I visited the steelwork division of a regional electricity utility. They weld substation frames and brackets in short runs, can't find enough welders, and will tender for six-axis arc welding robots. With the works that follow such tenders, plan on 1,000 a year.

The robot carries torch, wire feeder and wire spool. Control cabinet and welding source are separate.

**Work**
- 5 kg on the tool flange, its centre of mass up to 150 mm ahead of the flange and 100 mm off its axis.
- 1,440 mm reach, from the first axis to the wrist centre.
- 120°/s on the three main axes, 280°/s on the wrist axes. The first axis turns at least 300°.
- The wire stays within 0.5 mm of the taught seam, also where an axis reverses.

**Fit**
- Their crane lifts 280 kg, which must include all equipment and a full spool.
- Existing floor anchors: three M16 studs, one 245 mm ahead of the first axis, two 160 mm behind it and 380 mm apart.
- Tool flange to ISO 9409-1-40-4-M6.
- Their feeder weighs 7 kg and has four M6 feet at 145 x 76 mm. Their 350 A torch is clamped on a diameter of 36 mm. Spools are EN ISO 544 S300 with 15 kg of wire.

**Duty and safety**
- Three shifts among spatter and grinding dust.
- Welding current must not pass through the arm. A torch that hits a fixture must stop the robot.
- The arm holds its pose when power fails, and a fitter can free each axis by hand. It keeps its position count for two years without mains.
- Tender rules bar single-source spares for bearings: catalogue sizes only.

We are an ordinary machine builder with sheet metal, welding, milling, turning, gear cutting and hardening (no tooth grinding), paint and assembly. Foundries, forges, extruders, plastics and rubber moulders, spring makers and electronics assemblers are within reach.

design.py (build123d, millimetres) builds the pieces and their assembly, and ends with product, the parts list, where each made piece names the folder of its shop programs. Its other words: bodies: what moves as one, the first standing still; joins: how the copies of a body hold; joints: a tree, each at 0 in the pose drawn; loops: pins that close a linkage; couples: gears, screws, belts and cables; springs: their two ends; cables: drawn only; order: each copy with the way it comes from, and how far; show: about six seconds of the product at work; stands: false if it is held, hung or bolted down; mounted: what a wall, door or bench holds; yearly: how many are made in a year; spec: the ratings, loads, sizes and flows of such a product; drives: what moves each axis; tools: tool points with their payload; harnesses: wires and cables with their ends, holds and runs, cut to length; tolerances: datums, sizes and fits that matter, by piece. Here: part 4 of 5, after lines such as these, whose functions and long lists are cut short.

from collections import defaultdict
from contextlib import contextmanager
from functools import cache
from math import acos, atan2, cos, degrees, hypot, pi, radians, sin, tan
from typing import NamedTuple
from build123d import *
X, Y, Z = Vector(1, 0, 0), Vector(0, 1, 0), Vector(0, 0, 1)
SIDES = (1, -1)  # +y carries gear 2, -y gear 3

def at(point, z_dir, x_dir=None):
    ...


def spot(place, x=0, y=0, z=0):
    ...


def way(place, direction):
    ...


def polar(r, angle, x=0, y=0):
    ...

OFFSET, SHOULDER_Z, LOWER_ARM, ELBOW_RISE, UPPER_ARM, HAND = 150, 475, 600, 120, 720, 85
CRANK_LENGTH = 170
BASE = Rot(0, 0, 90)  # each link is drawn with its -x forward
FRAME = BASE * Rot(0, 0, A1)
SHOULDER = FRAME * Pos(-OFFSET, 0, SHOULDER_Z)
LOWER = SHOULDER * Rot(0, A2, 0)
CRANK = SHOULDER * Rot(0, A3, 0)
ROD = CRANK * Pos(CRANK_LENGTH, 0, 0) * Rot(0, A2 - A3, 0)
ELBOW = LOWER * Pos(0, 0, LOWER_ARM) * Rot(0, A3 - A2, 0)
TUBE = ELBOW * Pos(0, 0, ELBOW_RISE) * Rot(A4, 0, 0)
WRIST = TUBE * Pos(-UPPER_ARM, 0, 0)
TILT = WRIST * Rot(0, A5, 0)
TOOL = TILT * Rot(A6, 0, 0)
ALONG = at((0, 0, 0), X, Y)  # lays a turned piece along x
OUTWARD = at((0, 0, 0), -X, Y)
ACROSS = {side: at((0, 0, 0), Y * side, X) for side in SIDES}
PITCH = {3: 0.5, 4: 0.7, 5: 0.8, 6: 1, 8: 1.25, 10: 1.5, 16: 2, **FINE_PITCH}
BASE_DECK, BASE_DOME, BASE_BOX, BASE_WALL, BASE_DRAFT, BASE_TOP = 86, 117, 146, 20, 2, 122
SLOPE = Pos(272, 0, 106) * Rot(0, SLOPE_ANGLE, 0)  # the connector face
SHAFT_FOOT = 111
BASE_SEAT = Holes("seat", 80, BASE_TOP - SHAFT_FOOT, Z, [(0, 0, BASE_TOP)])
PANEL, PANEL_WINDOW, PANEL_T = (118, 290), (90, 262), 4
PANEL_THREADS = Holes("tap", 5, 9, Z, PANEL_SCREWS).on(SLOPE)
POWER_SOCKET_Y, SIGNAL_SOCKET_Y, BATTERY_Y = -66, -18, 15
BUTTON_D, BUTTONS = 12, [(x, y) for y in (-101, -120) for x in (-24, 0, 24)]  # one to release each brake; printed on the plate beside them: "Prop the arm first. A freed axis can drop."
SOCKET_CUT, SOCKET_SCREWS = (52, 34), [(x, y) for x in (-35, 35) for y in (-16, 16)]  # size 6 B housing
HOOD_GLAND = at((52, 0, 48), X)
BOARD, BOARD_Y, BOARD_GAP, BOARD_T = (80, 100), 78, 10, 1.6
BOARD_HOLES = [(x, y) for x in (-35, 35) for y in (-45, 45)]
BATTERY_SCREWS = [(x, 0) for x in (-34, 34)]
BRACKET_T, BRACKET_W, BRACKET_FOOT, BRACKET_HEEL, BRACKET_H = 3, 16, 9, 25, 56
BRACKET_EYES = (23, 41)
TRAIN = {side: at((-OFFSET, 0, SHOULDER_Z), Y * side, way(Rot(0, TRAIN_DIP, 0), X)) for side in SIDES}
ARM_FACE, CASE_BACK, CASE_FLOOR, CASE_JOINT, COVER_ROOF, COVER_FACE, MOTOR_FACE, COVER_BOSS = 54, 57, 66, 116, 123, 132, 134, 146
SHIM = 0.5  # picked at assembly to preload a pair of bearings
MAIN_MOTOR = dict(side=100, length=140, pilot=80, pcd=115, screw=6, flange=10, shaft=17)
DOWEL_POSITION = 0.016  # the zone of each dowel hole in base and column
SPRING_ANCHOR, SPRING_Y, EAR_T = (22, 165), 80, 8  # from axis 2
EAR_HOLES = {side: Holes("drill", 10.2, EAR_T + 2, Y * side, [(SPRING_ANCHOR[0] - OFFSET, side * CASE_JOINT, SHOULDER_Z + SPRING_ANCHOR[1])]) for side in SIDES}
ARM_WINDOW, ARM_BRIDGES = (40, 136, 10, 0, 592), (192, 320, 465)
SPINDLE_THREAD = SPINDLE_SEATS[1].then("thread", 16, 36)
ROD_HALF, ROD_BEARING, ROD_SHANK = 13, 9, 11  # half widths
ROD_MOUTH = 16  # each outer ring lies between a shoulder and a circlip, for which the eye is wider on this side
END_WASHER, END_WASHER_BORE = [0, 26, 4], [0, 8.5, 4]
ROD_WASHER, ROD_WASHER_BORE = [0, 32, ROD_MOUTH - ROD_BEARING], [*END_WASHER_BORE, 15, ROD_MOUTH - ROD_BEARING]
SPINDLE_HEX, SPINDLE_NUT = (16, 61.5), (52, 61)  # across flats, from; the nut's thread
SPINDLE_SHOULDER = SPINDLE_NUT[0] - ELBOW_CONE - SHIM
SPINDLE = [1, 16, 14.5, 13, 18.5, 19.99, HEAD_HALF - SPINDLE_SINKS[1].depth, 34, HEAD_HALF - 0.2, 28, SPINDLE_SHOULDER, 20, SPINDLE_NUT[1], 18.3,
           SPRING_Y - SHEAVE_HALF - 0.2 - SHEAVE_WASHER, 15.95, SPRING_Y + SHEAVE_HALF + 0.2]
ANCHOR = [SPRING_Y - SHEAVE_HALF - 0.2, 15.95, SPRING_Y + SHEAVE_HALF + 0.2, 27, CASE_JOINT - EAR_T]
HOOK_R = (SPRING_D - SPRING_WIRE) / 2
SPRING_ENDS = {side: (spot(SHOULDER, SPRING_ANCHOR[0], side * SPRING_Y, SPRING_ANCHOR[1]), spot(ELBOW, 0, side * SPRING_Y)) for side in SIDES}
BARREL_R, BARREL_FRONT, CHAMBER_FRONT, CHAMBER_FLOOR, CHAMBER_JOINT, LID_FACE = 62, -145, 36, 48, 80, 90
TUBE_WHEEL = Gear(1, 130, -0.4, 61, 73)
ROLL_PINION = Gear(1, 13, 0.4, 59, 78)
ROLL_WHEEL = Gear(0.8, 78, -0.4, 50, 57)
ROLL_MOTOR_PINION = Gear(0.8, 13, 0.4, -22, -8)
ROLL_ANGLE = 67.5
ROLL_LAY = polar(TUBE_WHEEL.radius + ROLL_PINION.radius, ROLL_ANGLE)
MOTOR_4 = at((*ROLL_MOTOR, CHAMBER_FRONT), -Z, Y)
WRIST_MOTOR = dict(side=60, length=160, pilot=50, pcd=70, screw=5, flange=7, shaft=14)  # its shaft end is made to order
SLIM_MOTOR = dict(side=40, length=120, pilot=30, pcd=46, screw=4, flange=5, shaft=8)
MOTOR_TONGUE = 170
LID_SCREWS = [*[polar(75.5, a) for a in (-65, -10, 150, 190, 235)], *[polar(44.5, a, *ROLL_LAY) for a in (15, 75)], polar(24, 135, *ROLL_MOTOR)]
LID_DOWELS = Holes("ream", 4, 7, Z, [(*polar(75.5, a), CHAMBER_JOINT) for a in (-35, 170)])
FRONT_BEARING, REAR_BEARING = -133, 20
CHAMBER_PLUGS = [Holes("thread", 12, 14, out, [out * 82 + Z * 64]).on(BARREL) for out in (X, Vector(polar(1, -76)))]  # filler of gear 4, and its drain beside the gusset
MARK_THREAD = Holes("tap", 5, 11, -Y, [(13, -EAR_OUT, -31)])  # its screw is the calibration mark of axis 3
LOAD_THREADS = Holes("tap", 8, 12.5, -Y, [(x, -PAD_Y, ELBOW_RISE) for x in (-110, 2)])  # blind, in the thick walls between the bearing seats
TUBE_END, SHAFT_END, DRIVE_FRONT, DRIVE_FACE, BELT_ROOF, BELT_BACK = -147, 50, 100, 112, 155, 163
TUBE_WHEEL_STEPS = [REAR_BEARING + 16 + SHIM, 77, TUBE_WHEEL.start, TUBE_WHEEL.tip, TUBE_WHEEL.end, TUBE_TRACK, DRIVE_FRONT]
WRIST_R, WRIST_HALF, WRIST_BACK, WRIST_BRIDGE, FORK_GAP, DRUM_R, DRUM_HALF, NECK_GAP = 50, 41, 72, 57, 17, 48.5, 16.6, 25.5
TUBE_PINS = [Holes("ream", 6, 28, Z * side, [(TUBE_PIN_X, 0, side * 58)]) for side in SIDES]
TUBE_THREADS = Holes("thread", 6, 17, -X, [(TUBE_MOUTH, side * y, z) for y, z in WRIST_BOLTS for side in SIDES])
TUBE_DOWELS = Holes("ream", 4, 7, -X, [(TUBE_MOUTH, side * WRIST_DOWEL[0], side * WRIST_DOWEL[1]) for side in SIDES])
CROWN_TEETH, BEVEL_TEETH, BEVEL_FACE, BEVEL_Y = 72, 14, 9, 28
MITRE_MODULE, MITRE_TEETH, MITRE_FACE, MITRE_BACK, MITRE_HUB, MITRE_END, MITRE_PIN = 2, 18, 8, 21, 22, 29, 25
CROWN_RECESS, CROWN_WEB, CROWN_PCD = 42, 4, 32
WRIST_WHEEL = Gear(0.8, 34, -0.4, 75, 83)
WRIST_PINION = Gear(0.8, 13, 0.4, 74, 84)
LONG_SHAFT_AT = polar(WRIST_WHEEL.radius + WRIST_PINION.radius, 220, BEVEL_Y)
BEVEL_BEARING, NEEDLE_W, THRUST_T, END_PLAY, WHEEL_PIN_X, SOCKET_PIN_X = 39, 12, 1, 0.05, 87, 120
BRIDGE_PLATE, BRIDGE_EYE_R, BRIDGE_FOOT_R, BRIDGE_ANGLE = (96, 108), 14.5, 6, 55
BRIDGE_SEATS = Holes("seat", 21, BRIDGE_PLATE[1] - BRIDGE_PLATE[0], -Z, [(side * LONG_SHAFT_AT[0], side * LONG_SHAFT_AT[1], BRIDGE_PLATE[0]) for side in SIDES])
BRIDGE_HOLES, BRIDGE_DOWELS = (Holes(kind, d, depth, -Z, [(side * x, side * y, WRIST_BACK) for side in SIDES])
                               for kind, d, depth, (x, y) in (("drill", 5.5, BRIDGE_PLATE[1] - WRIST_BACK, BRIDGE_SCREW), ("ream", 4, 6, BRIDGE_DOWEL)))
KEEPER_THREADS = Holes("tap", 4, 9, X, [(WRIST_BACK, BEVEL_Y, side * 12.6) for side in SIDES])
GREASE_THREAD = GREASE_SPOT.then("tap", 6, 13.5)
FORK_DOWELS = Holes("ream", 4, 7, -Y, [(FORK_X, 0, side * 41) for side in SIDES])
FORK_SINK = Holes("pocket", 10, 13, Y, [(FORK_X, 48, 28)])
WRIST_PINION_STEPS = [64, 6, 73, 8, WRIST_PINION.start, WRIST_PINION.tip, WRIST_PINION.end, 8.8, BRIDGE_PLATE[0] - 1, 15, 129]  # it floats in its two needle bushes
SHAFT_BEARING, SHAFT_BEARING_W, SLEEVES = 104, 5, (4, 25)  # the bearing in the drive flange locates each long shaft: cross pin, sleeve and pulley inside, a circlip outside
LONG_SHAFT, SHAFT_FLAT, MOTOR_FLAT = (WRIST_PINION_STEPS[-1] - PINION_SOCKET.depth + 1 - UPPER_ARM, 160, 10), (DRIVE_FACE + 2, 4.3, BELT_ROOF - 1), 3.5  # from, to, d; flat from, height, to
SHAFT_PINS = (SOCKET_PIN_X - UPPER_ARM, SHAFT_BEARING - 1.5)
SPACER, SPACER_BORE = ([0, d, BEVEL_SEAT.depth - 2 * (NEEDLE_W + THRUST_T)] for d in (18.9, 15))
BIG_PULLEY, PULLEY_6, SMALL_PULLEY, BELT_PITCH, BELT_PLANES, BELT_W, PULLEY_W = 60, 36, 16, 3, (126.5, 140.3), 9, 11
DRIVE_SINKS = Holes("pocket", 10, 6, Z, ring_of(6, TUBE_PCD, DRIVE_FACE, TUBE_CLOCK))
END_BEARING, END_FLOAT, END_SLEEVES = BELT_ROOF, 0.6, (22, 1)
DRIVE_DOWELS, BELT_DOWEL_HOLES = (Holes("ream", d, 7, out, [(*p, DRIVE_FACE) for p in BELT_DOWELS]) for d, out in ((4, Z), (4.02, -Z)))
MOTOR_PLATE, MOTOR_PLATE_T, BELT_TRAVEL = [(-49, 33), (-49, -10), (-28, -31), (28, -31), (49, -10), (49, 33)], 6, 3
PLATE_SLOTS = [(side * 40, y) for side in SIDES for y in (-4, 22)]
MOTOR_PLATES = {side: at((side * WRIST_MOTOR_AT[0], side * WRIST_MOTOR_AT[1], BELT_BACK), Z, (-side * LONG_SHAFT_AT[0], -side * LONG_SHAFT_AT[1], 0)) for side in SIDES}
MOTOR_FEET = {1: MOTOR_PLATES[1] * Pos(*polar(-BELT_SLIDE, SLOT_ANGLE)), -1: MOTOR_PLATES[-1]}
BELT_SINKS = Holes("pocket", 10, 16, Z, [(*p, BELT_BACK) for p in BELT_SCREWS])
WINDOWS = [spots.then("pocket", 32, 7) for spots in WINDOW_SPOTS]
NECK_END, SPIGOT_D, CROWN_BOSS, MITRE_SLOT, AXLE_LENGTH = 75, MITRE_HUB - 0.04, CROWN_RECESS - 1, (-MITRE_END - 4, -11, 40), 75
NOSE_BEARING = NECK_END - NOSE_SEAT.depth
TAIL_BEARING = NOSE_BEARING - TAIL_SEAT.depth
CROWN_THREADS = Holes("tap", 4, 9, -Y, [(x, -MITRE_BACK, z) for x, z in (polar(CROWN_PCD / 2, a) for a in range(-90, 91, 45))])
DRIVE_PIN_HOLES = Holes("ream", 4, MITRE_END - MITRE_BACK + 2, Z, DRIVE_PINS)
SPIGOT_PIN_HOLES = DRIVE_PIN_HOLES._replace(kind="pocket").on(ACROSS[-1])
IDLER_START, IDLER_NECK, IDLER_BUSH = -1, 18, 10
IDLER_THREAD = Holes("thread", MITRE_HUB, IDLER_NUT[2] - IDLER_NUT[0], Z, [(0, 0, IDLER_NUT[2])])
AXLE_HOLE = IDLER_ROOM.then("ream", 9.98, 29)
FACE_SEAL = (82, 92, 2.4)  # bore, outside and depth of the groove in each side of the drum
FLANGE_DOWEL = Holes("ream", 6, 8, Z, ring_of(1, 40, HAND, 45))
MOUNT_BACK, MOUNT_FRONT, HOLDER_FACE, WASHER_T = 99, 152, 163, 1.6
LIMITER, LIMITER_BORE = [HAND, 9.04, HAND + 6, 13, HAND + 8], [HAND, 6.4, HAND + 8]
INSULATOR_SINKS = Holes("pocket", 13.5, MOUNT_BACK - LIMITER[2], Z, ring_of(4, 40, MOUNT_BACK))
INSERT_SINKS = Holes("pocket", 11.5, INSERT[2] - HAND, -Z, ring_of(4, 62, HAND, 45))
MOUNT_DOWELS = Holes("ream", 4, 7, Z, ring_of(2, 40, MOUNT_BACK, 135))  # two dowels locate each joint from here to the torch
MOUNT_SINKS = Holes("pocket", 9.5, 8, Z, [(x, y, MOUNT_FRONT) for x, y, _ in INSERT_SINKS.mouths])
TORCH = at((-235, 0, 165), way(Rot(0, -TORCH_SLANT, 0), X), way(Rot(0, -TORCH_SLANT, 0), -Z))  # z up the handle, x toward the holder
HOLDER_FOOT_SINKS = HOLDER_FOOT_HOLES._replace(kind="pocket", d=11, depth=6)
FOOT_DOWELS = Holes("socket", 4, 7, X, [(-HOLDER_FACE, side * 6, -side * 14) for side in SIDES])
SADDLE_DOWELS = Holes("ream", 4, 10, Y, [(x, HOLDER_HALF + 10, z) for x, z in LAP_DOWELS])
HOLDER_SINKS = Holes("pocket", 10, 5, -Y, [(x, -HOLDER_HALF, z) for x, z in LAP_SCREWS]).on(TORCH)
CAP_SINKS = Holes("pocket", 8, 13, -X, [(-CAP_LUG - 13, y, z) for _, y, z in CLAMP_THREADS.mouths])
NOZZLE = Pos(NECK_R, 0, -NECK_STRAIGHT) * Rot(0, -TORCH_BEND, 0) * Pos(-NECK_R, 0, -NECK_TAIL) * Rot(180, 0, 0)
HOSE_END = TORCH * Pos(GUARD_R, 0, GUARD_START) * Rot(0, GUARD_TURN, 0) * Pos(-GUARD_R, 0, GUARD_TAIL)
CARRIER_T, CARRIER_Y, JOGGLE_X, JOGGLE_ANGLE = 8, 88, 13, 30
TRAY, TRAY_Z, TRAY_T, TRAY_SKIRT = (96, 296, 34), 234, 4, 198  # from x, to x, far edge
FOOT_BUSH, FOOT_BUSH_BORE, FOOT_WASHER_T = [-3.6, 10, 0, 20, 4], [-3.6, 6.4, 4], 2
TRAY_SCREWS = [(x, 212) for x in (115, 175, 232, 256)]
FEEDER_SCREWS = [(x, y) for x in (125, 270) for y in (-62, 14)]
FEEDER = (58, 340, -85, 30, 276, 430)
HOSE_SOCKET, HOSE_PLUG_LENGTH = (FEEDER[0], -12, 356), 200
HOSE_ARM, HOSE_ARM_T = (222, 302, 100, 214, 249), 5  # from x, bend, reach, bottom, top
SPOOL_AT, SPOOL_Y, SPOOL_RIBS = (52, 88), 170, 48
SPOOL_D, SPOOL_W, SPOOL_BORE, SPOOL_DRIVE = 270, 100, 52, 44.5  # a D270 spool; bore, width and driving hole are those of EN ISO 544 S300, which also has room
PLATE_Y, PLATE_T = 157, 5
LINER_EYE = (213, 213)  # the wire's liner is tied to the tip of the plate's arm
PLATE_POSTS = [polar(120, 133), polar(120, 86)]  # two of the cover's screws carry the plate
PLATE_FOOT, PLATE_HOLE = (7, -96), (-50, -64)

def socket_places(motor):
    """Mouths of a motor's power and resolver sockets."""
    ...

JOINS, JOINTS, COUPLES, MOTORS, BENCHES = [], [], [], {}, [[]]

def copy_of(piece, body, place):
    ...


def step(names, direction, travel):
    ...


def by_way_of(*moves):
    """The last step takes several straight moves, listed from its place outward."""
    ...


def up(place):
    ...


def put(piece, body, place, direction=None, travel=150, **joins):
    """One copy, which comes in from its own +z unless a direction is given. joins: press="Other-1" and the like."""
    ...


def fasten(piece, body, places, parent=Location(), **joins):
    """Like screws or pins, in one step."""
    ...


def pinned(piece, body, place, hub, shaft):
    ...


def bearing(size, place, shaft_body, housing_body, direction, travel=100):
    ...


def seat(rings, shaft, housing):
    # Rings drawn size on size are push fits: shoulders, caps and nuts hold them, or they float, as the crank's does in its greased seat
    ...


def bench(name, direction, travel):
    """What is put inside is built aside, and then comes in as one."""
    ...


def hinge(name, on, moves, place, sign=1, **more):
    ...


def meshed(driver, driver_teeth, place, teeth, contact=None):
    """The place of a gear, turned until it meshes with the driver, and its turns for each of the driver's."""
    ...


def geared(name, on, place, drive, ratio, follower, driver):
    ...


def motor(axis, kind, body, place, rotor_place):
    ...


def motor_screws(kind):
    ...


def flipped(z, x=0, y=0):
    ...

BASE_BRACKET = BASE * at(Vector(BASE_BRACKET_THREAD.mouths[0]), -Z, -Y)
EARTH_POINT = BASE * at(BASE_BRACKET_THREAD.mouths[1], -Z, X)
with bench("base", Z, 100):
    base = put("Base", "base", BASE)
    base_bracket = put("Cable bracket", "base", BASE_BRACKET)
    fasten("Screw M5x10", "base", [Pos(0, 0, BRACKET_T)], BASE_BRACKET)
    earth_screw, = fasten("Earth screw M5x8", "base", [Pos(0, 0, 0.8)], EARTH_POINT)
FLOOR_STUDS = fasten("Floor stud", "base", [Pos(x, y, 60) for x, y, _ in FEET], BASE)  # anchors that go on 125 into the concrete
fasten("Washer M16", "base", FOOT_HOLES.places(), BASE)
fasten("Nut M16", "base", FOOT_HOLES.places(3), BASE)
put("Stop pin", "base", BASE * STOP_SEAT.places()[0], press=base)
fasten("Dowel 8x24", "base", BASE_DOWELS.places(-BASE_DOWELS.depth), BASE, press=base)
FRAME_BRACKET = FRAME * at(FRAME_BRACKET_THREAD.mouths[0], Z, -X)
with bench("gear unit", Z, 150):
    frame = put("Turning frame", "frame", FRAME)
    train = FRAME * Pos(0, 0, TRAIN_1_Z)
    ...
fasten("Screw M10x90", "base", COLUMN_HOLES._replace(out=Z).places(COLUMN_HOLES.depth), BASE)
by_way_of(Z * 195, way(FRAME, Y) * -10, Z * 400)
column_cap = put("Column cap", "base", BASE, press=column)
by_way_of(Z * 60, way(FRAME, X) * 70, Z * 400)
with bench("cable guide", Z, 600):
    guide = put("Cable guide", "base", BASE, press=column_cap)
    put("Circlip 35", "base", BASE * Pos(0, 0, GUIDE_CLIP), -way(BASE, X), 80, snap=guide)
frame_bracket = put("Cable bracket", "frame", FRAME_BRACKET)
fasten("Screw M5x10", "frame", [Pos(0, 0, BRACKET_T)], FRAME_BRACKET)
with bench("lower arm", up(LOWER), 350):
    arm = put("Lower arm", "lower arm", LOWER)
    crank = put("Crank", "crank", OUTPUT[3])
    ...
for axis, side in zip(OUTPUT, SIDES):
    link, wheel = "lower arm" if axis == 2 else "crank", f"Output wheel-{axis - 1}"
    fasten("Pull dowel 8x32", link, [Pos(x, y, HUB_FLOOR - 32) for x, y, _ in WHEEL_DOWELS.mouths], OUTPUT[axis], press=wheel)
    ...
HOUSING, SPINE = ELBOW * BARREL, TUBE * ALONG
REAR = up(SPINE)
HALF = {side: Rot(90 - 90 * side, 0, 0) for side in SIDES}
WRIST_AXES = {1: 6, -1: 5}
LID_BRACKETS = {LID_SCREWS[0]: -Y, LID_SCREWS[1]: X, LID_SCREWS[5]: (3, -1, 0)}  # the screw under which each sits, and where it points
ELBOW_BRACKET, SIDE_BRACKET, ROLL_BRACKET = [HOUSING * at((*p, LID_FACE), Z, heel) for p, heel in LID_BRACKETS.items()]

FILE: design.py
with bench("upper arm", up(LOWER), 200):
    housing = put("Elbow housing", "elbow", ELBOW)
    elbow_pin = put("Rod pin", "elbow", ELBOW * Pos(CRANK_LENGTH, 0, 0) * ACROSS[1], press=housing)
    fasten("Set screw M6x12", "elbow", PIN_SCREW, ELBOW)
    fasten("Button screw M5x10", "elbow", MARK_THREAD.places(), ELBOW)
    for holes in CHAMBER_PLUGS:
        fasten("Taper plug", "elbow", holes.places(), ELBOW)
    front = bearing("6916", SPINE * Pos(0, 0, FRONT_BEARING), "tube", "elbow", -REAR)
    put("Seal 88x110", "elbow", HOUSING * Pos(0, 0, BARREL_FRONT + 1), -REAR, press=housing)
    with bench("tube", -REAR, 250):
        tube = put("Arm tube", "tube", TUBE)
        tube_shaft = put("Tube shaft", "tube", SPINE, press=tube)
        for holes in TUBE_PINS:
            fasten("Dowel 6x20", "tube", holes.places(-24), TUBE, press=tube)
    seat(front, tube_shaft, housing)
    seat(bearing("6914", SPINE * Pos(0, 0, REAR_BEARING), "tube", "elbow", REAR), tube_shaft, housing)
    put("Shim 70x77", "tube", SPINE * Pos(0, 0, TUBE_WHEEL_STEPS[0] - SHIM))
    lay_place, ratio = meshed(SPINE, TUBE_WHEEL.teeth, HOUSING * Pos(*ROLL_LAY), ROLL_PINION.teeth)
    fasten("Dowel 4x12", "elbow", LID_DOWELS.places(-5), HOUSING, press=housing)
    # The intermediate shaft takes its bearings on the bench and is meshed from the side; the lid keeps it with the large wheel as they go in.
    with bench("gear 4", REAR, 80):
        tube_wheel = put("Tube wheel", "tube", SPINE, press=tube_shaft)
        with bench("lay shaft 4", way(HOUSING * Rot(0, 0, ROLL_ANGLE), X), 80):
            pinion = put("Roll pinion", "lay 4", lay_place)
            put("Key 3x8", "lay 4", lay_place, way(lay_place, X), 10, press=pinion)
            roll_wheel = put("Roll wheel", "lay 4", lay_place, -REAR, press=pinion)
            lay_front = bearing("698", lay_place * Pos(0, 0, CHAMBER_FLOOR - 6), "lay 4", "elbow", -REAR)
            lay_rear = bearing("698", lay_place * Pos(0, 0, CHAMBER_JOINT), "lay 4", "elbow", REAR)
        lid = put("Elbow lid", "elbow", HOUSING)
        put("Seal 75x90", "elbow", HOUSING * flipped(LID_FACE - 1), REAR, press=lid)
    geared("lay 4", "elbow", lay_place * Pos(0, 0, TUBE_WHEEL.start), "axis 4", ratio, pinion, tube_wheel)
    seat(lay_front, pinion, housing)
    seat(lay_rear, pinion, lid)
    elbow_bracket, side_bracket, roll_bracket = [put("Cable bracket", "elbow", place) for place in (ELBOW_BRACKET, SIDE_BRACKET, ROLL_BRACKET)]
    fasten("Screw M5x20", "elbow", [Pos(*p, LID_FACE + BRACKET_T * (p in LID_BRACKETS)) for p in LID_SCREWS], HOUSING)
    rotor_place, ratio = meshed(lay_place, ROLL_WHEEL.teeth, HOUSING * MOTOR_4, ROLL_MOTOR_PINION.teeth)
    geared("rotor 4", "elbow", rotor_place, "lay 4", ratio, motor(4, "Roll", "elbow", HOUSING * MOTOR_4, rotor_place), roll_wheel)
    fasten("Screw M4x10", "elbow", motor_screws(SLIM_MOTOR), HOUSING * MOTOR_4)
    fasten("Dowel 4x12", "tube", TUBE_DOWELS.places(-6), TUBE, press=tube)

    # The tube stands upright while the wrist's long shafts are let down through it; the drive flange then goes over their ends.
    with bench("wrist", -REAR, 850):
        NOSE, PIVOT = TOOL * OUTWARD, TILT * ACROSS[1]
        tilt = put("Tilt housing", "tilt", TILT)
        put("Thrust bearing", "tilt", NOSE * Pos(0, 0, MITRE_END), up(PIVOT))
        mitre = put("Mitre gear", "flange", NOSE, up(PIVOT))
        put("Needle bearing 16x24", "tilt", NOSE * Pos(0, 0, TAIL_BEARING), press=tilt)
        with bench("tool flange", up(NOSE), 150):  # a forked spacer under its head pushes the seal home
            flange = put("Tool flange", "flange", NOSE)
            put("Seal 28x35", "tilt", NOSE * Pos(0, 0, NECK_END - 4), -up(NOSE), press=tilt)
            nose_rings = bearing("6003", NOSE * Pos(0, 0, NOSE_BEARING), "flange", "tilt", -up(NOSE))
        seat(nose_rings, flange, tilt)
        pinned("Mitre pin", "flange", NOSE * at((-MITRE_HUB / 2, 0, MITRE_PIN), X), mitre, flange)
        crown_places = {-1: TILT * at((0, -BEVEL_Y, 0), Y, X)}
        crowns = {-1: put("Crown wheel", "tilt", crown_places[-1], -up(PIVOT))}
        fasten("Drive pin", "tilt", SPIGOT_PIN_HOLES.places(-SPIGOT_PIN_HOLES.depth), TILT, press=crowns[-1])
        fasten("Screw M4x12", "tilt", CROWN_THREADS.places(CROWN_WEB), TILT)
        axle = put("Tilt axle", "tilt", PIVOT * Pos(0, 0, -AXLE_LENGTH / 2), press=tilt)
        pitch_r = MITRE_MODULE * MITRE_TEETH / 2
        idler_place, ratio = meshed(NOSE, MITRE_TEETH, PIVOT, MITRE_TEETH, spot(TILT, -pitch_r, pitch_r))
        crown_places[1] = idler_place * flipped(BEVEL_Y)
        put("Thrust washer 10x18", "tilt", PIVOT * Pos(0, 0, AXLE_HOLE.mouths[0].Y))
        with bench("idler", up(PIVOT), 50):
            idler = put("Idler gear", "idler 6", idler_place)
            crowns[1] = put("Crown wheel", "crown 6", crown_places[1], up(PIVOT))
            fasten("Drive pin", "crown 6", DRIVE_PIN_HOLES.places(-DRIVE_PIN_HOLES.depth), idler_place, press=crowns[1])
            put("Idler nut", "idler 6", idler_place)
            for place in (Pos(0, 0, MITRE_END - IDLER_BUSH), flipped(IDLER_START + IDLER_BUSH)):
                put("Needle bush 10x14", "idler 6", PIVOT * place, press=idler)
        geared("idler 6", "tilt", PIVOT * Pos(0, 0, MITRE_BACK), "axis 6", -ratio, idler, mitre)
        hinge("crown 6", "tube", "crown 6", PIVOT * Pos(0, 0, MITRE_BACK + 2))
        tilt_rings, spur_pairs, long_shafts = {}, {}, {}
        for side in SIDES:
            put("Face seal", "tilt", TILT * ACROSS[side] * Pos(0, 0, DRUM_HALF - FACE_SEAL[2]), press=tilt)
            put("Thrust washer 10x18", "tilt", TILT * ACROSS[side] * Pos(0, 0, MITRE_END))
            put("Shim 10x15", "tilt", TILT * ACROSS[side] * Pos(0, 0, MITRE_END + 1 - SHIM))
            tilt_rings[side] = bearing("6000", TILT * ACROSS[side] * Pos(0, 0, MITRE_END + 1), "tilt", "tube", up(PIVOT) * side)
        for side, axis in WRIST_AXES.items():
            half = WRIST * HALF[side]
            with bench(f"fork {axis}", way(half, Y), 80):
                fork = put("Wrist fork", "tube", half)
                bevel_place, ratio = meshed(crown_places[side], CROWN_TEETH, half * Pos(0, BEVEL_Y, 0) * ALONG, BEVEL_TEETH, spot(half, CROWN_TEETH / 2, BEVEL_Y - BEVEL_TEETH / 2))
                with bench(f"bevel pinion {axis}", REAR, 70):
                    bevel_pinion = put("Bevel pinion", f"bevel {axis}", bevel_place)
                    z = BEVEL_BEARING
                    for piece, width in (("Thrust washer 12x19", THRUST_T), ("Needle bearing 12x19", NEEDLE_W), ("Bearing spacer", SPACER[-1]), ("Needle bearing 12x19", NEEDLE_W), ("Thrust washer 12x19", THRUST_T)):
                        put(piece, "tube", bevel_place * Pos(0, 0, z), **({"press": fork} if width == NEEDLE_W else {}))
                        z += width
                geared(f"bevel {axis}", "tube", bevel_place * Pos(0, 0, WRIST_BRIDGE), "crown 6" if axis == 6 else "axis 5", -side * ratio, bevel_pinion, crowns[side])
                fasten("Button screw M4x8", "tube", KEEPER_THREADS.places(), half)
                shaft_place, ratio = meshed(bevel_place, WRIST_WHEEL.teeth, half * ALONG * Pos(*LONG_SHAFT_AT), WRIST_PINION.teeth)
                put("Needle bush 6x10", "tube", shaft_place * Pos(0, 0, WRIST_PINION_STEPS[0]), press=fork)
                wrist_wheel = put("Wrist wheel", f"bevel {axis}", bevel_place)
                pinned("Spring pin 3x14", f"bevel {axis}", bevel_place * at((-7, 0, WHEEL_PIN_X), X), wrist_wheel, bevel_pinion)
                spur_pairs[side] = (shaft_place, ratio, wrist_wheel)
                if side > 0:
                    fasten("Dowel 4x12", "tube", FORK_DOWELS.places(-6), half, press=fork)
                put("Wrist cap", "tube", half * ACROSS[1] * Pos(0, 0, WRIST_HALF), press=fork)
                fasten("Grease plug", "tube", GREASE_THREAD.places(), half)
            seat(tilt_rings[side], axle, fork)
        for side in SIDES:
            fasten("Screw M5x45", "tube", FORK_SINK.places(-FORK_SINK.depth), WRIST * HALF[side])
        with bench("pinion bridge", REAR, 40):
            bridge = put("Pinion bridge", "tube", WRIST * ALONG)
            for mouth in BRIDGE_SEATS.mouths:
                put("Needle bush 15x21", "tube", WRIST * ALONG * Pos(mouth), -REAR, press=bridge)
            fasten("Dowel 4x12", "tube", BRIDGE_DOWELS.places(-BRIDGE_DOWELS.depth), WRIST * ALONG, press=bridge)
        fasten("Screw M5x45", "tube", [Pos(x, y, BRIDGE_PLATE[1]) for x, y, _ in BRIDGE_HOLES.mouths], WRIST * ALONG)
        for side, axis in WRIST_AXES.items():
            shaft_place, ratio, wrist_wheel = spur_pairs[side]
            with bench(f"long shaft {axis}", REAR, 60):
                wrist_pinion = put("Wrist pinion", f"shaft {axis}", shaft_place)
                long_shafts[side] = (put("Long shaft", f"shaft {axis}", shaft_place * Pos(0, 0, UPPER_ARM)), shaft_place * Pos(0, 0, UPPER_ARM))
                pinned("Spring pin 3x14", f"shaft {axis}", shaft_place * at((-7, 0, SOCKET_PIN_X), X), wrist_pinion, long_shafts[side][0])
                put("Dowel 3x12", f"shaft {axis}", long_shafts[side][1] * at((-6, 0, SHAFT_PINS[1]), X), press=long_shafts[side][0])
            geared(f"shaft {axis}", "tube", shaft_place * Pos(0, 0, WRIST_BACK), f"bevel {axis}", ratio, wrist_pinion, wrist_wheel)
    fasten("Screw M6x30", "tube", TUBE_THREADS.places(WRIST_BACK - WRIST_BRIDGE), TUBE)
    screws = BENCHES[-1].pop()["put"]
    step(screws[:2], -REAR, 34)
    step(screws[2:], -REAR, 34)
    by_way_of(REAR * -32, up(TUBE) * -60)  # the hand is tilted up to tighten these

    # The drive of axes 5 and 6 turns with the tube.
    drive_flange = put("Drive flange", "tube", SPINE)
    fasten("Screw M5x70", "tube", DRIVE_SINKS.places(-DRIVE_SINKS.depth), SPINE)
    belts, pulleys = {}, {}
    for (side, axis), length in zip(WRIST_AXES.items(), SLEEVES):
        shaft, shaft_place = long_shafts[side]
        seat(bearing("6800", shaft_place * Pos(0, 0, SHAFT_BEARING), f"shaft {axis}", "tube", REAR), shaft, drive_flange)
        put("Circlip 19", "tube", shaft_place * Pos(0, 0, SHAFT_BEARING + SHAFT_BEARING_W), snap=drive_flange)
        put(f"Sleeve 10x{length}", f"shaft {axis}", shaft_place * Pos(0, 0, SHAFT_BEARING + SHAFT_BEARING_W))
    for (side, axis), plane in zip(WRIST_AXES.items(), BELT_PLANES):
        place = long_shafts[side][1] * (flipped(plane) if side > 0 else Pos(0, 0, plane))
        pulleys[side] = put("Axis 6 pulley" if axis == 6 else "Shaft pulley", f"shaft {axis}", place, REAR)
        fasten("Set screw M4x5", f"shaft {axis}", [at((SHAFT_FLAT[1] + 5, 0, PULLEY_W / 2 + 4), X)], place)
    for side, plane in zip(SIDES, BELT_PLANES):
        belts[side] = copy_of("Axis 6 belt" if WRIST_AXES[side] == 6 else "Belt", "tube", TUBE * HALF[side] * ALONG * Pos(0, 0, plane))
        BENCHES[-1].append({"put": [belts[side]], "in_place": "wound"})  # an endless belt, looped over its pulleys
    end_bearings = {}
    for (side, axis), length in zip(WRIST_AXES.items(), END_SLEEVES):
        shaft, shaft_place = long_shafts[side]
        put(f"Sleeve 10x{length}", f"shaft {axis}", shaft_place * Pos(0, 0, END_BEARING - length))
        end_bearings[shaft] = bearing("6800", shaft_place * Pos(0, 0, END_BEARING), f"shaft {axis}", "tube", REAR)
    fasten("Dowel 4x12", "tube", DRIVE_DOWELS.places(-6), SPINE, press=drive_flange)
    belt_housing = put("Belt housing", "tube", SPINE)
    for shaft, rings in end_bearings.items():
        seat(rings, shaft, belt_housing)
    fasten("Screw M5x45", "tube", BELT_SINKS.places(-BELT_SINKS.depth), SPINE)
    for (side, axis), plane in zip(WRIST_AXES.items(), BELT_PLANES):
        slots = SPINE * MOTOR_PLATES[side] * Pos(0, 0, MOTOR_PLATE_T)
        foot = SPINE * MOTOR_FEET[side]
        place = foot * Pos(0, 0, MOTOR_PLATE_T)
        with bench(f"motor {axis}", REAR, 70):
            put("Motor plate", "tube", foot)
            motor(axis, "Wrist", "tube", place, place)
            fasten("Screw M5x12", "tube", motor_screws(WRIST_MOTOR), place)
            pulley = put("Motor pulley", f"rotor {axis}", foot * Pos(0, 0, plane - BELT_BACK), -REAR)
            fasten("Set screw M4x5", f"rotor {axis}", [at((MOTOR_FLAT + 5, 0, plane - BELT_BACK + PULLEY_W / 2 + 4), X)], foot)
        fasten("Washer M5", "tube", [Pos(*p) for p in PLATE_SLOTS], slots)
        fasten("Screw M5x16", "tube", [Pos(*p, 1) for p in PLATE_SLOTS], slots)
        hinge(f"rotor {axis}", "tube", f"rotor {axis}", place)
        COUPLES.append({"follows": f"rotor {axis}", "drive": f"shaft {axis}", "between": [pulley, pulleys[side]], "belt": belts[side]})
    for window in WINDOWS:
        put("Window cap", "tube", SPINE * window.places()[0], travel=20, press=belt_housing)

# ---- elbow spindles, axis 2 side first; the shims are picked for 0.10 to 0.20 of preload
for side in SIDES:
    place = LOWER * Pos(0, 0, LOWER_ARM) * ACROSS[side]
    spindle = put("Elbow spindle", "lower arm", place)
    put("Seal 28x35", "elbow", place * Pos(0, 0, SPINDLE_SHOULDER - 4), press=housing)
    put("Shim 20x28", "lower arm", place * Pos(0, 0, SPINDLE_SHOULDER))
    seat(bearing("32004", place * flipped(SPINDLE_NUT[0]), "lower arm", "elbow", up(place)), spindle, housing)
    put("Grease shield", "lower arm", place * Pos(0, 0, SPINDLE_NUT[0]))
    put("Slotted nut", "lower arm", place * Pos(0, 0, SPINDLE_NUT[0] + SHIM))

# ---- parallel rod
ROD_ENDS = [(ROD * ACROSS[1], "crank", crank_pin), (ROD * Pos(0, 0, LOWER_ARM) * ACROSS[1], "elbow", elbow_pin)]
with bench("rod", way(ROD, Y), 2 * ROD_HALF):
    rod = put("Parallel rod", "rod", ROD * at((0, 0, 0), Y, Z))
    for place, link, pin in ROD_ENDS:
        seat(bearing("22205", place * Pos(0, 0, -ROD_BEARING), link, "rod", up(place)), pin, rod)
        put("Circlip 52", "rod", place * Pos(0, 0, ROD_BEARING), snap=rod)
        put("Rod seal", "rod", place * flipped(ROD_MOUTH), up(place), press=rod)
        put("Inner rod seal", "rod", place * Pos(0, 0, -ROD_HALF), -up(place), press=rod)
by_way_of(way(ROD, Y) * (ROD_HALF + ROD_BEARING + 1), way(CRANK, X) * 250)
for place, link, _ in ROD_ENDS:
    put("Rod washer", link, place * Pos(0, 0, ROD_BEARING), travel=10)
    fasten("Button screw M8x16", link, [Pos(0, 0, ROD_BEARING + ROD_WASHER_BORE[2])], place)

# ---- balancing springs: 290 N each as drawn, 1,070 N and together 355 N m at full reach
# A tool stretches each one, and its eyes are slipped over their pins from the side
SPRINGS = []
for side in SIDES:
    low, high = SHOULDER * Pos(SPRING_ANCHOR[0], 0, SPRING_ANCHOR[1]) * ACROSS[side], ELBOW * ACROSS[side]
    start, end = SPRING_ENDS[side]
    with bench(f"spring anchor {len(SPRINGS) + 1}", -way(FRAME, X), 200):
        put("Spring anchor", "frame", low)
        put("Spring bracket", "frame", low * Pos(0, 0, SPRING_Y), -up(low))
    fasten("Screw M10x60", "frame", EAR_HOLES[side].places(), FRAME)
    put("Washer 16x22", "lower arm", high * Pos(0, 0, SPINDLE[-3]))
    put("Spring bracket", "lower arm", high * flipped(SPRING_Y), up(high))
    spring = put("Balance spring", "lower arm", at(start, end - start, up(low).cross(end - start)) * Pos(0, 0, -HOOK_R), -way(LOWER, X))
    put("Spring bracket", "frame", low * flipped(SPRING_Y), travel=25)
    put("Washer M10", "frame", low * flipped(ANCHOR[0]), travel=20)
    put("Lock nut M10", "frame", low * flipped(ANCHOR[0] - 2), travel=15)
    put("Spring bracket", "lower arm", high * Pos(0, 0, SPRING_Y))
    put("End washer", "lower arm", high * Pos(0, 0, SPINDLE[-1]))
    fasten("Screw M8x16", "lower arm", [Pos(0, 0, SPINDLE[-1] + END_WASHER[2])], high)
    SPRINGS.append({"copy": spring, "from": ["frame", start], "to": ["lower arm", end]})

# ---- connector plate with the measuring board
PLATE_PLACE = BASE * SLOPE
BOARD_PLACE = PLATE_PLACE * flipped(PANEL_T - BOARD_GAP, 0, BOARD_Y)
BATTERY_PLACE = PLATE_PLACE * flipped(0, 0, BATTERY_Y)
SOCKETS = [PLATE_PLACE * Pos(0, y, PANEL_T) for y in (POWER_SOCKET_Y, SIGNAL_SOCKET_Y)]
with bench("connector plate", up(PLATE_PLACE), 60):
    plate = put("Connector plate", "base", PLATE_PLACE)
    for x, y in BOARD_HOLES:
        put("Standoff", "base", BOARD_PLACE * Pos(x, y, -BOARD_GAP), up(PLATE_PLACE), press=plate)
    put("Measuring board", "base", BOARD_PLACE)
    fasten("Screw M3x6", "base", [Pos(*p, BOARD_T) for p in BOARD_HOLES], BOARD_PLACE)
    put("Battery", "base", BATTERY_PLACE)
    fasten("Button screw M4x6", "base", [Pos(*p, 2) for p in BATTERY_SCREWS], BATTERY_PLACE)
    RELEASES = [PLATE_PLACE * Pos(*p, PANEL_T) for p in BUTTONS]
    fasten("Release button", "base", RELEASES)
    fasten("Button nut", "base", [flipped(0, *p) for p in BUTTONS], PLATE_PLACE)
    for place in SOCKETS:
        put("Panel socket", "base", place)
        fasten("Button screw M4x8", "base", [Pos(*p, 4) for p in SOCKET_SCREWS], place)
by_way_of(up(PLATE_PLACE) * 26, way(BASE, X) * 200)
fasten("Button screw M5x10", "base", PANEL_THREADS.places(PANEL_T), BASE)
HOODS = [put("Hood plug", "base", place, travel=10, press=f"Panel socket-{k + 1}") for k, place in enumerate(SOCKETS)]  # a lever locks each hood

# ---- welding equipment
fasten("Dowel 6x14", "flange", FLANGE_DOWEL.places(-FLANGE_DOWEL.depth), NOSE, press=flange)
with bench("insulator", up(NOSE), 30):
    insulator = put("Insulating disc", "flange", NOSE)
    for x, y, _ in INSERT_SINKS.mouths:
        put("Threaded insert", "flange", NOSE * Pos(x, y), -up(NOSE), press=insulator)
    fasten("Compression limiter", "flange", [Pos(x, y) for x, y, _ in INSULATOR_SINKS.mouths], NOSE, press=insulator)
fasten("Button screw M6x16", "flange", [Pos(x, y, LIMITER[-1]) for x, y, _ in INSULATOR_SINKS.mouths], NOSE)
fasten("Dowel 4x12", "flange", MOUNT_DOWELS.places(-6), NOSE, press=insulator)
mount = put("Collision mount", "flange", NOSE)
fasten("Screw M5x55", "flange", MOUNT_SINKS.places(-MOUNT_SINKS.depth), NOSE)
with bench("torch holder", up(NOSE), 30):
    fasten("Dowel 4x12", "flange", FOOT_DOWELS.places(-6), TOOL, press=put("Torch holder", "flange", TOOL))
fasten("Screw M6x30", "flange", HOLDER_FOOT_SINKS.places(-HOLDER_FOOT_SINKS.depth), TOOL)
GRIP = TOOL * TORCH
with bench("torch saddle", way(GRIP, Y), 60):
    fasten("Dowel 4x12", "flange", SADDLE_DOWELS.places(-SADDLE_DOWELS.depth - 6), GRIP, press=put("Torch saddle", "flange", GRIP))
fasten("Screw M5x25", "flange", HOLDER_SINKS.places(-HOLDER_SINKS.depth), TOOL)
step([copy_of(piece, "flange", place) for piece, place in (("Torch neck", GRIP), ("Torch handle", GRIP), ("Gas nozzle", GRIP * NOZZLE))], -way(GRIP, X), 100)
put("Clamp cap", "flange", GRIP, -way(GRIP, X), clamp="Torch neck-1")
fasten("Screw M4x16", "flange", CAP_SINKS.places(-CAP_SINKS.depth), GRIP)
put("Coiled lead", "flange", TOOL, way(TOOL, Y), press=mount)
put("Feeder carrier", "elbow", ELBOW, -way(ELBOW, Y))
fasten("Washer M8", "elbow", LOAD_THREADS.places(CARRIER_T), ELBOW)
fasten("Screw M8x20", "elbow", LOAD_THREADS.places(CARRIER_T + WASHER_T), ELBOW)
with bench("feeder", up(ELBOW), 100):
    put("Feeder tray", "elbow", ELBOW)
    fasten("Insulating bush", "elbow", [Pos(*p, TRAY_Z + TRAY_T) for p in FEEDER_SCREWS], ELBOW)
    feeder = put("Wire feeder", "elbow", ELBOW)
    fasten("Insulating washer", "elbow", [flipped(TRAY_Z, *p) for p in FEEDER_SCREWS], ELBOW)
    fasten("Washer M6", "elbow", [flipped(TRAY_Z - FOOT_WASHER_T, *p) for p in FEEDER_SCREWS], ELBOW)
    fasten("Screw M6x20", "elbow", [flipped(TRAY_Z - FOOT_WASHER_T - WASHER_T, *p) for p in FEEDER_SCREWS], ELBOW)
put("Hose arm", "elbow", ELBOW, -way(ELBOW, Y))
for screw, spots, lift in (("Screw M6x12", TRAY_SCREWS[:2], 0), ("Screw M6x16", TRAY_SCREWS[2:], HOSE_ARM_T)):
    fasten(screw, "elbow", [at((x, -CARRIER_Y - CARRIER_T - TRAY_T - lift, z), -Y) for x, z in spots], ELBOW)
put("Hose plug", "elbow", ELBOW * at(HOSE_SOCKET, -X), press=feeder)  # its union nut holds it
SPOOL_PLATE = SHOULDER * ACROSS[-1] * Pos(0, 0, PLATE_Y)
HUB = SPOOL_PLATE * Pos(*SPOOL_AT, PLATE_T)
fasten("Spool post", "frame", [Pos(*p) for p in PLATE_POSTS], FRAME * TRAIN[-1])
with bench("spool plate", up(HUB), 60):
    put("Spool plate", "frame", SPOOL_PLATE)
    step([copy_of("Hub axle", "frame", HUB), copy_of("Hub drum", "spool", HUB)], up(HUB), 30)
    fasten("Screw M10x20", "frame", [flipped(0, *SPOOL_AT)], SPOOL_PLATE)
    put("Plate foot", "frame", SPOOL_PLATE * Pos(*PLATE_FOOT, COVER_FACE - PLATE_Y), -up(HUB))
    fasten("Screw M6x12", "frame", [Pos(*PLATE_FOOT, PLATE_T)], SPOOL_PLATE)
fasten("Button screw M8x60", "frame", [Pos(*p, PLATE_Y + PLATE_T) for p in PLATE_POSTS], FRAME * TRAIN[-1])
REEL = SPOOL_PLATE * Pos(*SPOOL_AT, SPOOL_Y - PLATE_Y)
step([copy_of("Spool", "spool", REEL), copy_of("Welding wire", "spool", REEL * Pos(0, 0, 6))], up(HUB), 120)
put("Hub nut", "spool", REEL * Pos(0, 0, SPOOL_W) * Rot(0, 0, 70))

hinge("spool", "frame", "spool", HUB * Pos(0, 0, SPOOL_W / 2), holds_by=["Hub axle-1", "Hub drum-1"])


# ================================================================ wiring
# The controller stands in a cabinet of its own and feeds the two sockets on the base:
#   motor phases  six drives, 230 V; 4.4 A for motors 1 to 3, where the controller caps them (10 A in a runaway), 1.8 A (5 A peak) for motors 4 to 6; power socket, motor pins 1 to 3
#   brakes        24 V, 0.5 A a main motor and 0.3 A a wrist motor; motor pins 7 and 8. Each has a wire of its own from its button on the base, which
#                 passes the brake relay's 24 V at rest and, while it is held, the cabinet's standing 24 V (fused 4 A, or any outside supply)
#   thermistors   the six PTCs in one loop; power socket, motor pins 5 and 6
#   board         24 V, 0.15 A, and the RS-422 link; signal socket, J1. A 7.2 V battery on J8 keeps the turn counts with 45 uA, for
#                 three years switched off; the board reports its voltage
#   resolvers     excited at 4 kHz and all read at once, with 16 bits, 8,000 times a second; J2 to J7, a screened pair for each winding; the drain
#                 wires are on pins 7 and 8, and are earthed at the board only, through a standoff
#   earth         power socket to a screw of its own in the base, and from there to pin 4 of each motor
# The stop buttons on cabinet and pendant open the motor contactors and the brake relay, and the brakes close.
# The welding source feeds the feeder (50 V, 2 A), gas and welding current through the thick bundle; the collision switch
# reports to the stop circuit through the torch's hose package and that bundle.
LINK_NETS = ["+24V", "GND", "TX+", "TX-", "RX+", "RX-"]
CORE_COLOURS = ["white", "brown", "green", "yellow", "grey", "pink", "black", "black"]
RESOLVER_SOCKETS = {axis: (-27, 11 * axis - 39) for axis in range(1, 7)}
SIGNAL_PAIR = {"kind": "3x0.14 screened PTFE twisted-pair robot cable", "d": 2.7}  # one pair and its drain wire


def resolver_nets(axis):
    return [f"EXC{(axis + 2) // 3}", "GND", f"SIN{axis}", "VREF", f"COS{axis}", "VREF", "SCREEN", "SCREEN"]


def socket(copy, by, place, **more):
    return {"on": copy, "by": by, "at": place.position, "out": up(place), "row": way(place, X), **more}


def contacts(copy, place, count):
    """The terminals at the back of a panel socket."""
    back = place * flipped(-6)
    return socket(copy, "ferrule", back, pins={str(k + 1): spot(back, 5 * (k % 7) - 15, 5 * (k // 7) - 7.5) for k in range(count)})


def hold(place, point, along, **by):
    return {**by, "at": spot(place, *point), "along": way(place, Vector(along).normalized())}


def signal_pairs(start, end, nets):
    cores = [[net, str(pin), str(pin), colour, 0.1] for pin, (net, colour) in enumerate(zip(nets, CORE_COLOURS), 1)]
    return [{**SIGNAL_PAIR, "from": start, "to": end, "cores": [cores[pin - 1] for pin in pins]} for pins in ((1, 2, 7), (3, 4, 8), (5, 6, 8))]


ENDS, WIRES = {"power": contacts("Panel socket-1", SOCKETS[0], 25)}, []
ENDS["earth"] = {"on": earth_screw, "by": "ring M5", "at": EARTH_POINT.position, "out": way(EARTH_POINT, X), "row": up(EARTH_POINT)}
for axis, ((case, _), place) in MOTORS.items():
    kind = MAIN_MOTOR if axis < 4 else SLIM_MOTOR if axis == 4 else WRIST_MOTOR
    angled = {"exit": up(place) * (1 if axis == 1 else -1)} if axis < 4 else {}
    for name, by, mouth in zip("mr", ("M17 8", "M12 8"), socket_places(kind)):
        ENDS[f"{name}{axis}"] = socket(case, by, place * mouth, keyed="numbered sleeves", **angled)
    ENDS[f"b{axis}"] = {"board": "Measuring board-1", "ref": f"J{axis + 1}", "keyed": "numbered sleeves"}
    ENDS[f"k{axis}"] = socket(f"Release button-{axis}", "solder", RELEASES[axis - 1] * flipped(-20), pitch=3)  # 1 common, 2 closed at rest, 3 closed when held


def chain(net, pins, wire, amps=0):  # spliced on behind each plug
    WIRES.extend([net, start, end, wire, amps * (len(pins) - 1 - k)] for k, (start, end) in enumerate(zip(pins, pins[1:])))


for axes, size, amps, brake_amps, common in (((1, 2, 3), "AWG18", 4.4, 0.5, "power.21"), ((4, 5, 6), "AWG22", 1.8, 0.3, "power.22")):
    for axis in axes:
        for pin, (phase, colour) in enumerate(zip("UVW", ("black", "brown", "grey")), 1):
            WIRES.append([f"{phase}{axis}", f"power.{3 * axis - 3 + pin}", f"m{axis}.{pin}", f"{size} PTFE 600 V {colour}", amps])
        WIRES.append([f"BRAKE{axis}", f"k{axis}.1", f"m{axis}.7", "AWG24 PTFE 600 V red", brake_amps])
    chain("0V", [common, *[f"m{axis}.8" for axis in axes]], "AWG22 PTFE 600 V blue", brake_amps)
    chain("PE", ["earth.1", *[f"m{axis}.4" for axis in axes]], f"{size} PTFE 600 V green-yellow")
chain("BRAKE RELAY", ["power.19", *[f"k{axis}.2" for axis in range(1, 7)]], "AWG22 PTFE 600 V orange", 0.4)
chain("24V", ["power.20", *[f"k{axis}.3" for axis in range(1, 7)]], "AWG22 PTFE 600 V violet", 0.4)
PTC_PINS = ["power.23", *[f"m{axis}.{pin}" for axis in range(1, 7) for pin in (5, 6)], "power.24"]
WIRES += [[f"PTC{k}", start, end, "AWG24 PTFE 600 V white", 0.01] for k, (start, end) in enumerate(zip(PTC_PINS[::2], PTC_PINS[1::2]))]
WIRES.append(["PE", "power.25", "earth.1", "AWG14 600 V green-yellow"])

HOLDS = {
    "plate": hold(BASE, (212, -72, 42), (-0.6, 0.8, -0.1)),
    "base": hold(BASE_BRACKET, (BRACKET_HEEL + 13, 0, sum(BRACKET_EYES) / 2), Y, tie=base_bracket),
    "column": hold(FRAME_BRACKET, (BRACKET_HEEL + 13, 0, 48), (0, -0.35, 1), tie=frame_bracket),
    "fork": hold(FRAME, (108, 44, 372), (0.6, 0, -1)),
    **{name: hold(LOWER, (-20, 0, z), Z, tie=arm) for name, z in zip(("hub", "arm", "head"), ARM_BRIDGES)},
    "elbow": hold(ELBOW_BRACKET, (BRACKET_HEEL + 9, 0, 48), Z, tie=elbow_bracket),
    "side": hold(SIDE_BRACKET, (BRACKET_HEEL + 9, 0, 48), (0, 1, -0.45), tie=side_bracket),
    "roll": hold(ROLL_BRACKET, (BRACKET_HEEL + 7, 0, 18), (-0.2, 0.7, -1), tie=roll_bracket),
    "tail": hold(MOTORS[5][1], (0, WRIST_MOTOR["side"] / 2 + 12.5, MOTOR_TONGUE), Z, tie=MOTORS[5][0][0]),
}
SLEEVED = [  # a closed sleeve runs into each plug's gland
    ["column", 125, "fork"],
    *[["fork", length, end] for end, length in (("m1", 120), ("r1", 140), ("m2", 150), ("r2", 165))],
    *[["fork", length, spot(FRAME, 112, 0, 322), end] for end, length in (("m3", 282), ("r3", 272))],  # under the rod's way
    ["column", 425, spot(FRAME, 4, 30, 396), spot(FRAME, -60, 25, 420), spot(LOWER, 0, 16, 5), spot(LOWER, -22, 4, 100), "hub"],
    ["hub", 130, "arm", 147, "head"],
    ["head", 295, spot(LOWER, -5, 4, 530), spot(LOWER, 32, 12, 578), "elbow"],
    ["elbow", 150, spot(ELBOW, 165, 80, 40), "side", 95, "roll"],
    *[["roll", length, end] for end, length in (("m4", 120), ("r4", 150))],
    ["elbow", 425, spot(ELBOW, 330, 20, 12), spot(ELBOW, 392, 8, 65), "tail"],
    *[["tail", length, f"{name}{axis}"] for axis in (5, 6) for name, length in (("m", 85), ("r", 105))],
]
LOOSE = [  # inside the base
    # Unbound, each wire and pair twists by itself over the 325 mm that stand upright, from the bend under the guide to the column's tie:
    # 520 degrees a metre at the end of axis 1, where a pair of 2.7 mm bears 660 and the thickest wire over 1,000.
    ["base", 515, *[spot(BASE, *p) for p in ((80, -35, 38), (35, -70, 32), (-5, -50, 30), (0, -12, 42), (0, 0, 90), (0, 0, 180), (0, 0, 270))], "column"],
    *[[f"b{axis}", 210 - 5 * axis, "base"] for axis in RESOLVER_SOCKETS],
    ["power", 105, "plate"],
    ["plate", 95, "earth"],
    ["base", 130, "plate"],
    *[["plate", 100 + 5 * axis, f"k{axis}"] for axis in range(1, 7)],
]
SWITCH_LOOP = [(-32, 20, 396), (-120, 30, 370), (-140, 26, 305), (-98, 6, 270), (-70, -8, 295)]
HARNESSES = [
    {"name": "Arm", "after": SPRINGS[-1]["copy"], "ends": ENDS, "holds": HOLDS, "runs": [{"via": via, "cover": "sleeve"} for via in SLEEVED] + LOOSE, "wires": WIRES,
     "cables": [pair for axis in RESOLVER_SOCKETS for pair in signal_pairs(f"b{axis}", f"r{axis}", resolver_nets(axis))]},
    {"name": "Link", "after": "Panel socket-2", "ends": {"signal": contacts("Panel socket-2", SOCKETS[1], 6), "board": {"board": "Measuring board-1", "ref": "J1", "keyed": "numbered sleeves"}},
     "runs": [{"via": ["signal", 70, "board"], "cover": "twisted"}],
     "wires": [[net, f"signal.{pin}", f"board.{pin}", f"AWG24 {colour}", 0.15] for pin, (net, colour) in enumerate(zip(LINK_NETS, CORE_COLOURS), 1)]},
    {"name": "Battery", "after": "Battery-1", "ends": {"cell": socket("Battery-1", "lead", BATTERY_PLACE * Pos(22, 0, 20), pitch=2), "board": {"board": "Measuring board-1", "ref": "J8"}},
     "runs": [["cell", 45, "board"]], "wires": [["VBAT", "cell.1", "board.1", "AWG24 red", 0.05], ["GND", "cell.2", "board.2", "AWG24 black", 0.05]]},
    {"name": "Switch lead", "ends": {"feeder": socket(feeder, "M12 4", ELBOW * at((FEEDER[0], 15, 400), -X)), "torch": socket("Hose plug-1", "mould", ELBOW * Pos(HOSE_SOCKET) * flipped(-23, -125))},
     "runs": [["feeder", 355, *[spot(ELBOW, *p) for p in SWITCH_LOOP], "torch"]], "cables": [{"kind": "2x0.5 cable", "d": 6, "from": "feeder", "to": "torch", "amps": 0.1}]},
    *[{"name": name, "ends": {"plug": socket(f"Panel socket-{k + 1}", "heavy-duty 24", SOCKETS[k] * HOOD_GLAND, drawn=HOODS[k], amps=10, keyed="coding pins"),
                              "controller": {"by": "open", "at": spot(BASE, x, y, d / 2), "out": way(BASE, (-0.5, -0.87, 0))}},
       "runs": [["plug", length, "controller"]], "cables": [{"kind": kind, "d": d, "from": "plug", "to": "controller", "amps": amps}]}
      for k, (name, kind, d, amps, x, y, length) in enumerate((("Power cable", "25x1.0 grey cable", 16, 5, 520, 130, 325), ("Signal cable", "6x0.25 grey screened cable", 9, 0.15, 480, 150, 275)))],
]


def lead(body, place, point, along):
    return [body, spot(place, *point), way(place, Vector(along).normalized())]


LINER_MOUTH = lead("frame", REEL, (-55, 94, SPOOL_W / 2), (1, 1.7, 0))
# Sold ready-made with the welding equipment; a welding program keeps the axes within what these reach, so they are only drawn
CABLES = [
    # the torch's hose package round its wire liner
    {"d": 40, "finish": "#23241f rubber", "through": [lead("elbow", ELBOW * Pos(HOSE_SOCKET), (-HOSE_PLUG_LENGTH, 0, 0), -X), lead("flange", TOOL * HOSE_END, (0, 0, 0), -Z)]},
    # the sleeved bundle from the welding source
    {"d": 42, "finish": "black rubber", "through": [lead("elbow", ELBOW, (FEEDER[1] - 16, FEEDER[2], 318), (0, -1, -0.5)), lead("elbow", ELBOW, (HOSE_ARM[1] + 22, -124, 213), -Z),
                                                    lead("frame", FRAME, (372, -40, 600), (0, 0.1, -1)), lead("base", BASE, (470, 0, 21), (1, 0.5, 0)), lead("base", BASE, (545, 130, 21), (0.5, 0.87, 0))]},
    # air that blows the nozzle clean, from the bundle to the torch's connector
    {"d": 7, "finish": "#1459b0 plastic", "through": [lead("elbow", ELBOW, (-45, -35, 360), (1, -0.6, -0.1)), lead("elbow", ELBOW, (44, -128, 190), (0.1, 0, -1)),
                                                      lead("lower arm", LOWER, (40, -112, 470), (-0.1, 0, -1)), lead("frame", SHOULDER, (130, -140, 110), (0.6, 0, -1)),
                                                      lead("frame", FRAME, (364, -36, 400), (0.7, 0.3, -1))]},
    # the welding wire leaves the spool into a liner, which leads it to the inlet at the back of the feeder
    {"d": 1, "finish": "copper", "through": [lead("frame", REEL, (*polar(95, 150), SPOOL_W / 2), (1, 1.7, 0)), LINER_MOUTH]},
    {"d": 5, "finish": "#9a9a90 plastic", "through": [LINER_MOUTH, lead("frame", SPOOL_PLATE, (*LINER_EYE, PLATE_T + 3), (1, -0.4, 0)), lead("frame", FRAME, (430, -90, 760), (0.2, 0, 1)),
                                                      lead("elbow", ELBOW, (FEEDER[1] + 130, -40, 230), Z), lead("elbow", ELBOW, (FEEDER[1] + 12, *HOSE_SOCKET[1:]), -X)]},
]


# ================================================================ product
ORANGE, GREY = "#e8500f paint", "#a9aca4 paint"


def made(material, finish, *threads):
    return {"material": material, "finish": finish, **({"threads": [t for group in threads for t in group]} if threads else {})}


def bought(name, finish, grams, material="steel", **more):
    return {"bought": name, "finish": finish, "material": material, "grams": grams, **more}


def male(d, start, end, pitch=None):
    return [{"male": True, "d": d, "pitch": pitch or PITCH[d], "from": [0, 0, start], "to": [0, 0, end]}]


def female(holes, pitch=None):
    return [{"male": False, "d": holes.d, "pitch": pitch or PITCH[holes.d], "from": p, "to": Vector(p) - holes.out * holes.depth} for p in holes.mouths]


def dowelled(holes):
    """Dowel holes of the column's joint, placed from its face and its spigot."""
    return {"datums": [[*polar(BASE_SEAT.d / 2 - 4, 45), SHAFT_FOOT], [BASE_SEAT.d / 2, 0, BASE_TOP - 3]],
            "features": [{"at": place.position, "size": "H7", "position": DOWEL_POSITION} for place in holes.places(-holes.depth / 2)]}


IRON, ALLOY, GEAR_STEEL, ALUMINIUM = "cast iron", "aluminium A356", "case-hardening steel 16MnCr5", "aluminium 6061-T6"
MAIN_SERVO = "AC servo motor 230 V 1 kW 4.8 N m 2000 rpm with 24 V brake, resolver, PTC, shaft oil seal and pinion"
ROLL_SERVO = "AC servo motor 230 V 150 W 0.48 N m 3000 rpm with 24 V brake, resolver, PTC, shaft oil seal and pinion"
WRIST_SERVO = "AC servo motor 230 V 300 W 0.95 N m 3000 rpm with 24 V brake, resolver and PTC"
MIG_TORCH, SPOOL_HUB, WIRE_SPOOL = "MIG robot torch 350 A, 22 degree neck", "spool hub with friction brake", "spool D270 of welding wire 1.0 mm, part used"
PIECES = {
    "Base": made(IRON, ORANGE),
    "Stop pin": made("alloy steel 42CrMo4", ORANGE),
    "Turning frame": made(IRON, ORANGE),
    "Sump": made(IRON, ORANGE),
    "Gear cover": made(IRON, ORANGE),
    "Bearing cap": made(ALUMINIUM, ORANGE),
    "Column wheel": made(GEAR_STEEL, "steel"),
    "Output wheel": made(GEAR_STEEL, "steel"),
    "Pinion shaft": made(GEAR_STEEL, "steel"),
    "First wheel": made(GEAR_STEEL, "steel"),
    "Roll pinion": made(GEAR_STEEL, "steel"),
    "Roll wheel": made(GEAR_STEEL, "steel"),
    "Tube wheel": made(GEAR_STEEL, "steel"),
    "Wrist pinion": made(GEAR_STEEL, "steel"),
    "Wrist wheel": made(GEAR_STEEL, "steel"),
    "Lower arm": made(ALLOY, ORANGE, female(SPINDLE_THREAD)),
    "Elbow housing": made(ALLOY, ORANGE),
    "Arm tube": made(ALLOY, ORANGE),
    "Belt housing": made(ALLOY, ORANGE),
    "Wrist fork": made(ALLOY, ORANGE),
    "Tilt housing": made(ALLOY, ORANGE),
    "Crank": made("ductile iron", ORANGE),
    "Parallel rod": made("ductile iron", ORANGE),
    "Elbow lid": made(ALUMINIUM, ORANGE),
    "Drive flange": made(ALUMINIUM, ORANGE),
    "Motor plate": made("structural steel S355", "zinc steel"),
    "Elbow spindle": made("alloy steel 42CrMo4", "steel", male(16, SPINDLE[0], SPINDLE[2]), male(20, *SPINDLE_NUT, 1)),
    "Rod pin": made("alloy steel 42CrMo4", "steel"),
    "Tool flange": made("alloy steel 42CrMo4", "steel"),
    "End washer": made("free-cutting steel 11SMnPb30", "zinc steel"),
    "Rod washer": made("free-cutting steel 11SMnPb30", "zinc steel"),
    "Spring anchor": made("free-cutting steel 11SMnPb30", "zinc steel"),
    "Spring bracket": made("free-cutting steel 11SMnPb30", "zinc steel"),
    "Spool post": made("free-cutting steel 11SMnPb30", "zinc steel"),
    "Bearing spacer": made(ALUMINIUM, "aluminium"),
    "Pinion bridge": made(ALUMINIUM, "aluminium"),
    "Idler nut": made("steel C45", "steel", female(IDLER_THREAD)),
    "Long shaft": made("steel C45", "steel"),
    "Tube shaft": made("structural steel S355", "steel"),
    "Balance spring": made("spring steel", ORANGE),
    "Damper": made("rubber NBR", "black rubber"),
    "Connector plate": made("steel DC01", ORANGE),
    "Cable bracket": made("structural steel S355", "zinc steel"),
    "Cable guide": made("acetal (POM)", "black plastic"),
    "Column cap": made("acetal (POM)", "black plastic"),
    "Measuring board": made("FR4", "green plastic"),
    "Insulating disc": made("phenolic laminate", "black plastic"),
    "Torch holder": made(ALUMINIUM, "aluminium"),
    "Torch saddle": made(ALUMINIUM, "aluminium"),
    "Clamp cap": made(ALUMINIUM, "aluminium"),
    "Feeder carrier": made("structural steel S355", GREY),
    "Feeder tray": made("structural steel S355", GREY),
    "Hose arm": made("mild steel S235", GREY),
    "Spool plate": made("structural steel S355", "#332a26 paint"),
    "Main motor": bought(MAIN_SERVO, ORANGE, 4300, "aluminium"),
    "Main rotor": bought(MAIN_SERVO, "steel", 1200),
    "Roll motor": bought(ROLL_SERVO, ORANGE, 620, "aluminium"),
    "Roll rotor": bought(ROLL_SERVO, "steel", 180),
    "Wrist motor": bought(WRIST_SERVO, ORANGE, 1700, "aluminium"),
    "Wrist rotor": bought(WRIST_SERVO, "steel", 500),
    "Bearing 32917 inner": bought("taper roller bearing 32917, 85 x 120 x 23", "steel", 474),
    "Bearing 32917 outer": bought("taper roller bearing 32917, 85 x 120 x 23", "steel", 316),
    "Bearing 32914 inner": bought("taper roller bearing 32914, 70 x 100 x 20", "steel", 294),
    "Bearing 32914 outer": bought("taper roller bearing 32914, 70 x 100 x 20", "steel", 196),
    "Bearing 32004 inner": bought("taper roller bearing 32004, 20 x 42 x 15", "steel", 60),
    "Bearing 32004 outer": bought("taper roller bearing 32004, 20 x 42 x 15", "steel", 40),
    "Bearing 30202 inner": bought("taper roller bearing 30202, 15 x 35 x 11.75", "steel", 33),
    "Bearing 30202 outer": bought("taper roller bearing 30202, 15 x 35 x 11.75", "steel", 22),
    "Bearing 6916 inner": bought("ball bearing 6916-2RS, 80 x 110 x 16", "steel", 140),
    "Bearing 6916 outer": bought("ball bearing 6916-2RS, 80 x 110 x 16", "steel", 260),
    "Bearing 6914 inner": bought("ball bearing 6914-2RS, 70 x 100 x 16", "steel", 119),
    "Bearing 6914 outer": bought("ball bearing 6914-2RS, 70 x 100 x 16", "steel", 221),
    "Bearing 22205 inner": bought("spherical roller bearing 22205, 25 x 52 x 18", "steel", 60),
    "Bearing 22205 outer": bought("spherical roller bearing 22205, 25 x 52 x 18", "steel", 120),
    "Bearing 6003 inner": {"bought": "BEARING 6003"},
    "Bearing 6003 outer": {"bought": "BEARING 6003"},
    "Bearing 6000 inner": {"bought": "BEARING 6000"},
    "Bearing 6000 outer": {"bought": "BEARING 6000"},
    "Bearing 6800 inner": {"bought": "BEARING 6800"},
    "Bearing 6800 outer": {"bought": "BEARING 6800"},
    "Bearing 698 inner": {"bought": "BEARING 698"},
    "Bearing 698 outer": {"bought": "BEARING 698"},
    "Seal 80x100": bought("radial shaft seal 80 x 100 x 10", "black rubber", 30, "rubber NBR"),
    "Seal 68x90": bought("radial shaft seal 68 x 90 x 7", "black rubber", 30, "rubber NBR"),
    "Seal 88x110": bought("radial shaft seal 88 x 110 x 8", "black rubber", 30, "rubber NBR"),
    "Seal 75x90": bought("radial shaft seal 75 x 90 x 8", "black rubber", 30, "rubber NBR"),
    "Rod seal": bought("sealing ring 32 x 52 x 4", "black rubber", 4, "rubber NBR"),
